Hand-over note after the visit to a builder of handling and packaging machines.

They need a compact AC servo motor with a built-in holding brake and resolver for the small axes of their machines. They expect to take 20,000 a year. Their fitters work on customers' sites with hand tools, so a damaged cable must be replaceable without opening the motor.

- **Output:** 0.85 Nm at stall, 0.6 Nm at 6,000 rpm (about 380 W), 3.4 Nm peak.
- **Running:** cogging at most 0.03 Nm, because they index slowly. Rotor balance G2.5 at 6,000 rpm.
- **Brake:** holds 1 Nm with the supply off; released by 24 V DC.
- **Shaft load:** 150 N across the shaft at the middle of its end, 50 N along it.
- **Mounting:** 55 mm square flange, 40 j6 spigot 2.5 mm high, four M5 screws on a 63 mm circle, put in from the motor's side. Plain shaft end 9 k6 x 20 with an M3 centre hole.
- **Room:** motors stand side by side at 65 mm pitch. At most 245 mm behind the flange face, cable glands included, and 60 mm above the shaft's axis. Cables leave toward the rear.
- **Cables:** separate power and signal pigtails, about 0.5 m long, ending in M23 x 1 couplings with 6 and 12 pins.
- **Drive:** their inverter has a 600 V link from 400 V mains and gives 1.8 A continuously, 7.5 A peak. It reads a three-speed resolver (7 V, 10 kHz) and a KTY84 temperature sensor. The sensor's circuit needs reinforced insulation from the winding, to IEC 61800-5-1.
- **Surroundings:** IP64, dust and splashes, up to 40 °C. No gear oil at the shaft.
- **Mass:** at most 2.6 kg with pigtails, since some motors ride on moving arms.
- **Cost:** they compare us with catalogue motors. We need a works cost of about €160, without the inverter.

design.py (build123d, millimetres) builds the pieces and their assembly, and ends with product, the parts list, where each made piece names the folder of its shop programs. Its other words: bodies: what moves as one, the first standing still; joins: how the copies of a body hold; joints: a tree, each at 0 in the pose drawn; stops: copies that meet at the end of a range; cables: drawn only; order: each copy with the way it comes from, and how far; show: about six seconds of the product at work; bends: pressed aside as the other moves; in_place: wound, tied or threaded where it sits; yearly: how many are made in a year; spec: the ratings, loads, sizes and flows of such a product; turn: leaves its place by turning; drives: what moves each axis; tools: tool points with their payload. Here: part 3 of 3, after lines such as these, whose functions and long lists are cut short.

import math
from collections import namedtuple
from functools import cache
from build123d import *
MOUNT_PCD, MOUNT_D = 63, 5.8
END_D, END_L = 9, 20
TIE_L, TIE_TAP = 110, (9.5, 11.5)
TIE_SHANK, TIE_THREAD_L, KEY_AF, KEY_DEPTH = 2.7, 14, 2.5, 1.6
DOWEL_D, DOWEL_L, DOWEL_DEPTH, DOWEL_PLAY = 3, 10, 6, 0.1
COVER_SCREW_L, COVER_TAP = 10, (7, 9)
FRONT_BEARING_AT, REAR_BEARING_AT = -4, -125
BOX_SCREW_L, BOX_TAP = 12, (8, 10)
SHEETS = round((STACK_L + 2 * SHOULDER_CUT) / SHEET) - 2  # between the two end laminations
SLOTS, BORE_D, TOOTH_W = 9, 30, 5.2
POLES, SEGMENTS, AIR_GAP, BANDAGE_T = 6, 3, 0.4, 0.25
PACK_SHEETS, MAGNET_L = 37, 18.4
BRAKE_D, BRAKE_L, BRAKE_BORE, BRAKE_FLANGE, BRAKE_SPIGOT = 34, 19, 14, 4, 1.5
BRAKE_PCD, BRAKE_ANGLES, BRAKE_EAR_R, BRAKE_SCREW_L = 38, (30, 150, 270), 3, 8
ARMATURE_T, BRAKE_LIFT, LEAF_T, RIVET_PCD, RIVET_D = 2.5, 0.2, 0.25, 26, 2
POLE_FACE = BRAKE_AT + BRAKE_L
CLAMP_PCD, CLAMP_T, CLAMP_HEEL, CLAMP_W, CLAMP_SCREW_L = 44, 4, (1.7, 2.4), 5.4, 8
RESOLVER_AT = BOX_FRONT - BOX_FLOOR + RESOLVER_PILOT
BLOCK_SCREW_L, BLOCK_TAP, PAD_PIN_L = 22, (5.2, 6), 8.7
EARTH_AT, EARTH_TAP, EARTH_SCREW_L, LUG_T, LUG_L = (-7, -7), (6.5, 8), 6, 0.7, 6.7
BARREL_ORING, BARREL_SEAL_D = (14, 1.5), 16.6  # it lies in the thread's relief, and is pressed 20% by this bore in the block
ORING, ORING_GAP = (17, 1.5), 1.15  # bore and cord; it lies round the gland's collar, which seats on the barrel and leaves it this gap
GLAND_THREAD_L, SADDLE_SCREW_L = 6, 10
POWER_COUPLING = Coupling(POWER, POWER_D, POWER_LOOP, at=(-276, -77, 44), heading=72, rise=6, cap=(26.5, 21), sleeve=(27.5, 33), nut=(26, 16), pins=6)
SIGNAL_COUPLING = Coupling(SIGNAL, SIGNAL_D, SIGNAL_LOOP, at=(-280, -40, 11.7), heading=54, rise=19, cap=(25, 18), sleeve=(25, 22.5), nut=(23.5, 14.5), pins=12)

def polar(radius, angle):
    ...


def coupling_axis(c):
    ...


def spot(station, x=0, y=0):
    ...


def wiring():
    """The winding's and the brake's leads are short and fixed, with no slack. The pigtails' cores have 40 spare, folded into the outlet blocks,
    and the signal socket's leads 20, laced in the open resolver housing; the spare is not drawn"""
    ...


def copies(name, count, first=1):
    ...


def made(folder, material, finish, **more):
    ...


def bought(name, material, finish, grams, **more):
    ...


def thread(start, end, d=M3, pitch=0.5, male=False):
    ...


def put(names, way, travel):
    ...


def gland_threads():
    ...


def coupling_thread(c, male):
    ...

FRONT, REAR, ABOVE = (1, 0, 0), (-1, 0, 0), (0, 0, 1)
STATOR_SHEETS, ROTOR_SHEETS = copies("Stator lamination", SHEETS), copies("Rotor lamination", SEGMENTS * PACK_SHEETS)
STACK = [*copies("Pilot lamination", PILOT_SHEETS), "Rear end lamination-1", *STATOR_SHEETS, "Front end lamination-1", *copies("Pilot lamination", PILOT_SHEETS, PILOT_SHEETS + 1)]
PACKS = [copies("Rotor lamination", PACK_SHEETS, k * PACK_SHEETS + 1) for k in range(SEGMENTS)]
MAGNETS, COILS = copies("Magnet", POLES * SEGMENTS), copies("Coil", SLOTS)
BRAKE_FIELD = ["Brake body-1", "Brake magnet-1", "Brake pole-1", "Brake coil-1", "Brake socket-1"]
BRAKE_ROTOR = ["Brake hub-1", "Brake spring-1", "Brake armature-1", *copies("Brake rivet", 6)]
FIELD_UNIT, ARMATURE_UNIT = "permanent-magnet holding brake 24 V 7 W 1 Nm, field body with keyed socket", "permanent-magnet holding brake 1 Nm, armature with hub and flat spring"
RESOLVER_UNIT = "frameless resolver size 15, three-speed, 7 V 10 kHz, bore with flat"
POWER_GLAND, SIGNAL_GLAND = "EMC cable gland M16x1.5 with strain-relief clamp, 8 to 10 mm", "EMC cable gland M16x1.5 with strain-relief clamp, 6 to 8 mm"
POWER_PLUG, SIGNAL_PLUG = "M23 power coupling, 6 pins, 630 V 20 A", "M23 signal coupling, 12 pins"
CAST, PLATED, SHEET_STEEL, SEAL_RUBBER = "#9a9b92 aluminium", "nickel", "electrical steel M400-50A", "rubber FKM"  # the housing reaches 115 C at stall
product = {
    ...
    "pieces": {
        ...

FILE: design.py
        "Brake body": bought(FIELD_UNIT, "steel", "zinc steel", 49, threads=[thread((*polar(BRAKE_PCD / 2, a), 0), (*polar(BRAKE_PCD / 2, a), BRAKE_FLANGE)) for a in BRAKE_ANGLES]),
        "Brake magnet": bought(FIELD_UNIT, "steel", "dark grey paint", 10),
        "Brake pole": bought(FIELD_UNIT, "steel", "zinc steel", 25),
        "Brake coil": bought(FIELD_UNIT, "copper", "copper", 22),
        "Brake socket": bought(FIELD_UNIT, "PBT-GF30 V0", "black plastic", 0.3),
        "Hub shim": bought("shim ring DIN 988 13x19, 0.2 to 0.8", "steel", "steel", 0.6),
        "Brake hub": bought(ARMATURE_UNIT, "steel", "steel", 21),
        "Brake armature": bought(ARMATURE_UNIT, "steel", "blackened steel", 13),
        "Brake spring": bought(ARMATURE_UNIT, "spring steel", "steel", 0.9, flexible=True),
        "Brake rivet": bought(ARMATURE_UNIT, "steel", "steel", 0.1),
        "Resolver stator": bought(RESOLVER_UNIT, "steel", "steel", 62),
        "Resolver rotor": bought(RESOLVER_UNIT, "steel", "copper", 28),
        "Resolver clamp": bought("quarter-turn servo clamp for size 15 resolvers, M3", "stainless steel", "steel", 0.6),
        "Resolver washer": bought("heavy washer DIN 7349 for M3, 9 x 1", "steel", "zinc steel", 0.4),
        "Resolver screw": {"bought": f"ISO4762 M3x{CLAMP_SCREW_L}"},
        "Brake screw": {"bought": f"ISO4762 M3x{BRAKE_SCREW_L}"},
        "Housing screw": {"bought": f"ISO4762 M3x{BOX_SCREW_L}"},
        "Tie screw": made("tie_screw", "bolt steel 23MnB4", "zinc steel", threads=[thread((0, 0, TIE_THREAD_L - TIE_L), (0, 0, -TIE_L), male=True)]),
        "Cover screw": {"bought": f"ISO7045 M3x{COVER_SCREW_L}", "finish": "zinc steel"},
        "Outlet screw": {"bought": f"ISO7045 M3x{BLOCK_SCREW_L}", "finish": "zinc steel"},
        "Earth screw": {"bought": f"ISO7045 M3x{EARTH_SCREW_L}", "finish": "zinc steel"},
        "Saddle screw": {"bought": f"ISO7045 M3x{SADDLE_SCREW_L}", "finish": PLATED},
        "Dowel": {"bought": f"ISO2338 {DOWEL_D}x{DOWEL_L}"},
        "Outlet block": made("outlet_block", "aluminium A380", "#d9d7cb aluminium"),
        "Outlet gasket": made("outlet_gasket", SEAL_RUBBER, "black rubber"),
        "Barrel": made("barrel", "brass C360", PLATED),
        "Barrel O-ring": {"bought": f"ORING {BARREL_ORING[0]}x{BARREL_ORING[1]}", "material": SEAL_RUBBER},
        "Gland O-ring": {"bought": f"ORING {ORING[0]}x{ORING[1]}", "material": SEAL_RUBBER},
        "Power gland": bought(POWER_GLAND, "brass", PLATED, 33, threads=gland_threads()),
        "Power saddle": bought(POWER_GLAND, "brass", PLATED, 2.2),
        "Signal gland": bought(SIGNAL_GLAND, "brass", PLATED, 34, threads=gland_threads()),
        "Signal saddle": bought(SIGNAL_GLAND, "brass", PLATED, 2.2),
        "Power socket": bought("keyed crimp socket, 3-pole, 600 V 8 A", "PBT-GF30 V0", "black plastic", 0.6),
        "Power plug": bought("keyed crimp plug, 3-pole, 600 V 8 A", "PBT-GF30 V0", "black plastic", 0.8),
        "Brake plug": bought("keyed crimp plug, 2-pole, 50 V 2 A", "PBT-GF30 V0", "black plastic", 0.4),
        "Signal socket": bought("keyed panel socket, 8-pole, 50 V 1 A", "PBT-GF30 V0", "white plastic", 1),
        "Signal plug": bought("keyed crimp plug, 8-pole, 50 V 1 A", "PBT-GF30 V0", "white plastic", 1.2),
        "Earth washer": bought("serrated lock washer DIN 6798 A3.2", "spring steel", "zinc steel", 0.07),
        "Earth lug": bought("crimp ring terminal M3, 0.5 mm2", "copper", "tin", 0.3),
        "Power pigtail": bought("shielded servo cable 4 x 0.5 + 2 x 0.25 mm2, 600 V, PUR, 0.5 m", "TPU", "#26261f rubber", 55),
        "Signal pigtail": bought("shielded resolver cable 4 x 2 x 0.14 mm2, PUR, 0.45 m", "TPU", "#26261f rubber", 30),
        "Power coupling": bought(POWER_PLUG, "zinc", PLATED, 82, threads=coupling_thread(POWER_COUPLING, True)),
        "Power coupling insert": bought(POWER_PLUG, "PA6", "black plastic", 10),
        "Power coupling sleeve": bought(POWER_PLUG, "PA6", "#2a9aa8 plastic", 7),
        "Power cap": bought("protective cap M23x1, ribbed", "HDPE", "black plastic", 4, threads=coupling_thread(POWER_COUPLING, False)),
        "Signal coupling": bought(SIGNAL_PLUG, "zinc", PLATED, 60, threads=coupling_thread(SIGNAL_COUPLING, True)),
        "Signal coupling insert": bought(SIGNAL_PLUG, "PA6", "black plastic", 9),
        "Signal coupling sleeve": bought(SIGNAL_PLUG, "PA6", "#1f7f78 plastic", 2),
        "Signal cap": bought("protective cap M23x1", "HDPE", "black plastic", 2, threads=coupling_thread(SIGNAL_COUPLING, False)),
    },
    # the brake's spring and three of its rivets turn with the hub; the other three ride on the armature
    "bodies": {
        "stator": ["Front shield-1"],
        "rotor": ["Shaft-1", "Key-1", "Hub shim-1", *ROTOR_SHEETS, *MAGNETS, *copies("Balancing plate", 2), "Bandage-1", "Front bearing inner ring-1", "Rear bearing inner ring-1", "Shaft circlip-1",
                  "Brake hub-1", "Brake spring-1", *copies("Brake rivet", 3, 4), "Resolver rotor-1", "Resolver washer-1", "Resolver screw-1"],
        "armature": ["Brake armature-1", *copies("Brake rivet", 3)],
    },
    "joins": [
        # laser seams in the notches; the three machined joints of the body close metal to metal, with anaerobic sealant, which is not drawn
        *[[a, b, "weld"] for a, b in zip(STACK, STACK[1:])],
        # class H polyester-imide resin bonds the whole winding to all that it touches and seals the stack, and the label and the warning sign stick to 58 and 42 sheets; each is joined to one neighbour
        *[[name, STATOR_SHEETS[SHEETS // 2], "glue"] for name in copies("Slot liner", SLOTS) + ["Rating label-1"]],
        ["Warning sign-1", STATOR_SHEETS[SHEETS // 6], "glue"],
        *[[wedge_name, coil_name, "glue"] for wedge_name, coil_name in zip(copies("Slot wedge", SLOTS), COILS)],
        ["Coil former-1", STACK[-1], "glue"], ["Coil former-2", STACK[0], "glue"],
        *[[name, "Coil former-2", "glue"] for name in COILS + ["Lead guard-1"]], ["Temperature sensor-1", "Lead guard-1", "glue"], ["Power socket-1", "Lead guard-1", "glue"],
        *[[a, b, "glue"] for pack in PACKS for a, b in zip(pack, pack[1:])], *[[pack[PACK_SHEETS // 2], "Shaft-1", "glue"] for pack in PACKS],
        *[[name, "Shaft-1", "press"] for name in copies("Balancing plate", 2) + ["Front bearing inner ring-1", "Rear bearing inner ring-1", "Brake hub-1"]],
        # the magnets are glued to the core's sheets, between its ribs, and the bandage is cured over them; only the bandage's bond is listed
        *[[name, "Bandage-1", "glue"] for name in MAGNETS + copies("Balancing plate", 2)],
        ["Front bearing outer ring-1", "Front shield-1", "press"],
        ["Bore circlip-1", "Front shield-1", "snap"], ["Shaft circlip-1", "Shaft-1", "snap"],
        ["Dowel-1", "Front shield-1", "press"], ["Dowel-2", "Rear housing-1", "press"],
        ["Signal socket-1", "Resolver housing-1", "snap"],
        # the plugs latch, and come apart by hand
        *[[f"{kind} plug-1", f"{kind} socket-1", "press"] for kind in ("Power", "Brake", "Signal")], ["Sensor plug-1", "Temperature sensor-1", "press"],
        *[[f"{kind} pigtail-1", f"{kind} {holder}-1", "clamp"] for kind in ("Power", "Signal") for holder in ("saddle", "coupling")],
    ],
    "joints": [
        {"name": "shaft", "type": "hinge", "on": "stator", "moves": "rotor", "at": spot(FRONT_BEARING_AT), "axis": FRONT},
        # the bought brake works itself: its magnet shuts it, and its spring lifts the armature while 24 V cancel the magnet
        {"name": "brake", "type": "slide", "on": "rotor", "moves": "armature", "at": spot(POLE_FACE), "axis": FRONT, "range": [0, BRAKE_LIFT]},
    ],
    "stops": [{"joint": "brake", "at": 0, "between": ["Brake armature-1", "Brake pole-1"]}, {"joint": "brake", "at": BRAKE_LIFT, "between": ["Brake armature-1", "Brake hub-1"]}],
    "bends": [["Brake spring-1", "Brake armature-1"]],
    # With the skew and hot magnets: 0.90 Nm with 1.8 A, 3.5 Nm with 7.5 A; 4.9 ohms a phase cold; 200 V induced at 6000 rpm. The brake is rated at 1 Nm, with no margin. Inertia 0.375 kg cm2.
    # All nine coils and 18 magnets drive, and the rating is that at stall; it falls to 0.6 Nm at full speed
    "drives": [{"joint": "shaft", "by": ["Coil-1", "Magnet-1"], "rated": 0.85, "peak": 3.4, "speed": 36000, "brake": True}],
    "tools": [{"on": "Shaft-1", "at": spot(END_L / 2), "payload_kg": 15}],
    # Supply, all from the inverter in its cabinet:
    #   U, V, W: 600 V link, 1.8 A at stall, 7.5 A peak; power coupling, pigtail, power plug and socket, three coils a phase, star point
    #   brake: 24 V DC, 0.3 A, from the inverter's brake output by the same pigtail and a plug of its own; its varistor is on that output, away from the motor's heat
    #   earth: the pigtail's sixth core, to its own lug, lock washer and screw in the rear housing; the stack's welded sheets, the front shield, the resolver housing,
    #     blocks, cover, barrels and glands follow metal to metal; the cables' shields end in the glands
    #   resolver: 7 V, 10 kHz, 50 mA, with sine and cosine back; temperature sensor: 2 mA; both by the signal plug, pigtail and coupling
    #   fuses, current limit and stop circuit are the cabinet's: it trips on the sensor; to stop, it brakes the shaft, drops the 24 V, then removes torque
    "cables": wiring(),
    "order": [
        {"group": "guard", "steps": [{"put": ["Lead guard-1"]}, put("Power socket-1", ABOVE, 5)]},
        # wound and connected, the stator is surge-tested, dipped in resin and cured at 150 C; then its pilots and shoulders are ground
        {"group": "wound stator", "steps": [
            {"put": [STACK[0]]}, *[put(name, FRONT, 5) for name in STACK[1:]],
            put(copies("Slot liner", SLOTS), FRONT, 70), put("Coil former-1", FRONT, 10), put("Coil former-2", REAR, 10),
            {"put": COILS, "in_place": "wound"}, put(copies("Slot wedge", SLOTS), FRONT, 80), put("@guard", REAR, 10), put("Temperature sensor-1", REAR, 20)]},
        *[{"group": f"pack {k + 1}", "steps": [
            {"put": [pack[0]]}, *[put(name, REAR, 5) for name in pack[1:]], put(MAGNETS[k * POLES:(k + 1) * POLES], REAR, 25)]} for k, pack in enumerate(PACKS)],
        {"group": "rotor", "steps": [
            {"put": ["Shaft-1"]}, put("Balancing plate-1", REAR, 140), put("Key-1", ABOVE, 5), *[put(f"@pack {k + 1}", REAR, 140) for k in range(SEGMENTS)],
            put("Balancing plate-2", REAR, 80), {"put": ["Bandage-1"], "in_place": "wound"}]},
        {"group": "rear end", "steps": [{"put": ["Rear housing-1"]}, put("Dowel-2", FRONT, 10), put(BRAKE_FIELD, FRONT, 50), put(copies("Brake screw", 3), REAR, 25)]},
        *[{"group": kind + " outlet", "steps": [
            {"put": [f"Barrel-{k}"]}, {"put": [f"Barrel O-ring-{k}"], "in_place": "opened"}, put(f"Outlet block-{k}", FRONT, 10), put(f"Gland O-ring-{k}", REAR, 5),
            put([f"{kind} gland-1", f"{kind} saddle-1"], REAR, 12), put(copies("Saddle screw", 2, 2 * k - 1), ABOVE, 15)]} for k, kind in ((1, "Power"), (2, "Signal"))],

        {"group": "front end", "steps": [
            {"put": ["Front shield-1"]}, put(["Front bearing inner ring-1", "Front bearing outer ring-1"], FRONT, 20), put("Bearing shim-1", FRONT, 10), put("Bore circlip-1", FRONT, 10),
            put("Dowel-1", REAR, 10)]},
        # the motor is built up on its shaft, so that no pressing force passes through balls: the shaft stands on its tail's shoulder while a sleeve on the inner ring
        # presses the front end on (2 kN), and from then on with its drive end on the anvil, for the brake hub (5 kN) and the rear bearing (2.3 kN)
        {"put": ["@rotor"]}, put("@front end", FRONT, 55), put("Shaft circlip-1", FRONT, 30), put("@wound stator", REAR, 145),
        # the shim is chosen from three gauged sizes: stack to shaft shoulder, with the stack clamped and the shaft pushed forward by 70 N; rear housing's face to pole; armature unit
        put("Hub shim-1", REAR, 70), put(BRAKE_ROTOR, REAR, 70),
        # the winding's socket slides in under its window, and the sensor's stem through its hole; a feeler gauge then checks the brake's gap through the brake plug's window
        put("@rear end", REAR, 85), put(copies("Tie screw", 4), REAR, 115),
        put(["Rear bearing inner ring-1", "Rear bearing outer ring-1"], REAR, 40), put("Wave washer-1", REAR, 30),
        put("Resolver housing-1", REAR, 30), put(copies("Housing screw", 4), REAR, 40),
        put(["Resolver stator-1", "Resolver rotor-1"], REAR, 30), put("Resolver washer-1", REAR, 15), put("Resolver screw-1", REAR, 20),
        *[{**put(f"Resolver clamp-{k}", REAR, 30), "turn": {"at": spot(RESOLVER_AT, side * CLAMP_PCD / 2), "axis": FRONT, "angle": 90}} for k, side in ((1, 1), (2, -1))],
        put(copies("Resolver screw", 2, 2), REAR, 35), put("Sensor plug-1", REAR, 25),
        # with the resolver housing still open, its eight leads are latched into the signal socket, and laced once that is snapped in
        put("Signal socket-1", ABOVE, 15), put("Earth lug-1", ABOVE, 10), put("Earth washer-1", ABOVE, 10), put("Earth screw-1", ABOVE, 15),
        put(copies("Outlet gasket", 2), ABOVE, 10),
        put(["Power plug-1", "Brake plug-1", "Signal plug-1"], ABOVE, 20), put("@Signal outlet", ABOVE, 15), put("@Power outlet", ABOVE, 15), put(copies("Outlet screw", 4), ABOVE, 30),
        put("Cover gasket-1", REAR, 10), put("End cover-1", REAR, 10), put(copies("Cover screw", 4), REAR, 15), put(["Rating label-1", "Warning sign-1"], ABOVE, 5),
        {"put": ["Signal pigtail-1"], "in_place": "threaded"}, {"put": ["Power pigtail-1"], "in_place": "threaded"},
        *[step for kind, c in (("Signal", SIGNAL_COUPLING), ("Power", POWER_COUPLING)) for step in (
            put([f"{kind} coupling-1", f"{kind} coupling insert-1", f"{kind} coupling sleeve-1"], -coupling_axis(c), 16), put(f"{kind} cap-1", -coupling_axis(c), 22))],
    ],
    "show": [{"move": {"brake": BRAKE_LIFT}, "seconds": 0.5}, {"move": {"shaft": 180}, "seconds": 1}, {"move": {"shaft": 1440}, "seconds": 2.5, "steady": True},
             {"move": {"shaft": 1080}, "seconds": 1.5}, {"move": {"brake": 0}, "seconds": 0.5}],
    "spec": {"grams": 2300, "volts": 400, "watts": 380, "ip": 64, "mates": [["Front shield-1", f"PCD {MOUNT_PCD}"]],
             "loads": [{"on": "Shaft-1", "newtons": 150, "way": (0, 0, -1), "at": spot(END_L / 2)}, {"on": "Shaft-1", "newtons": 50, "way": REAR, "at": spot(END_L)},
                       {"joint": "shaft", "newton_metres": 3.4}]},
}
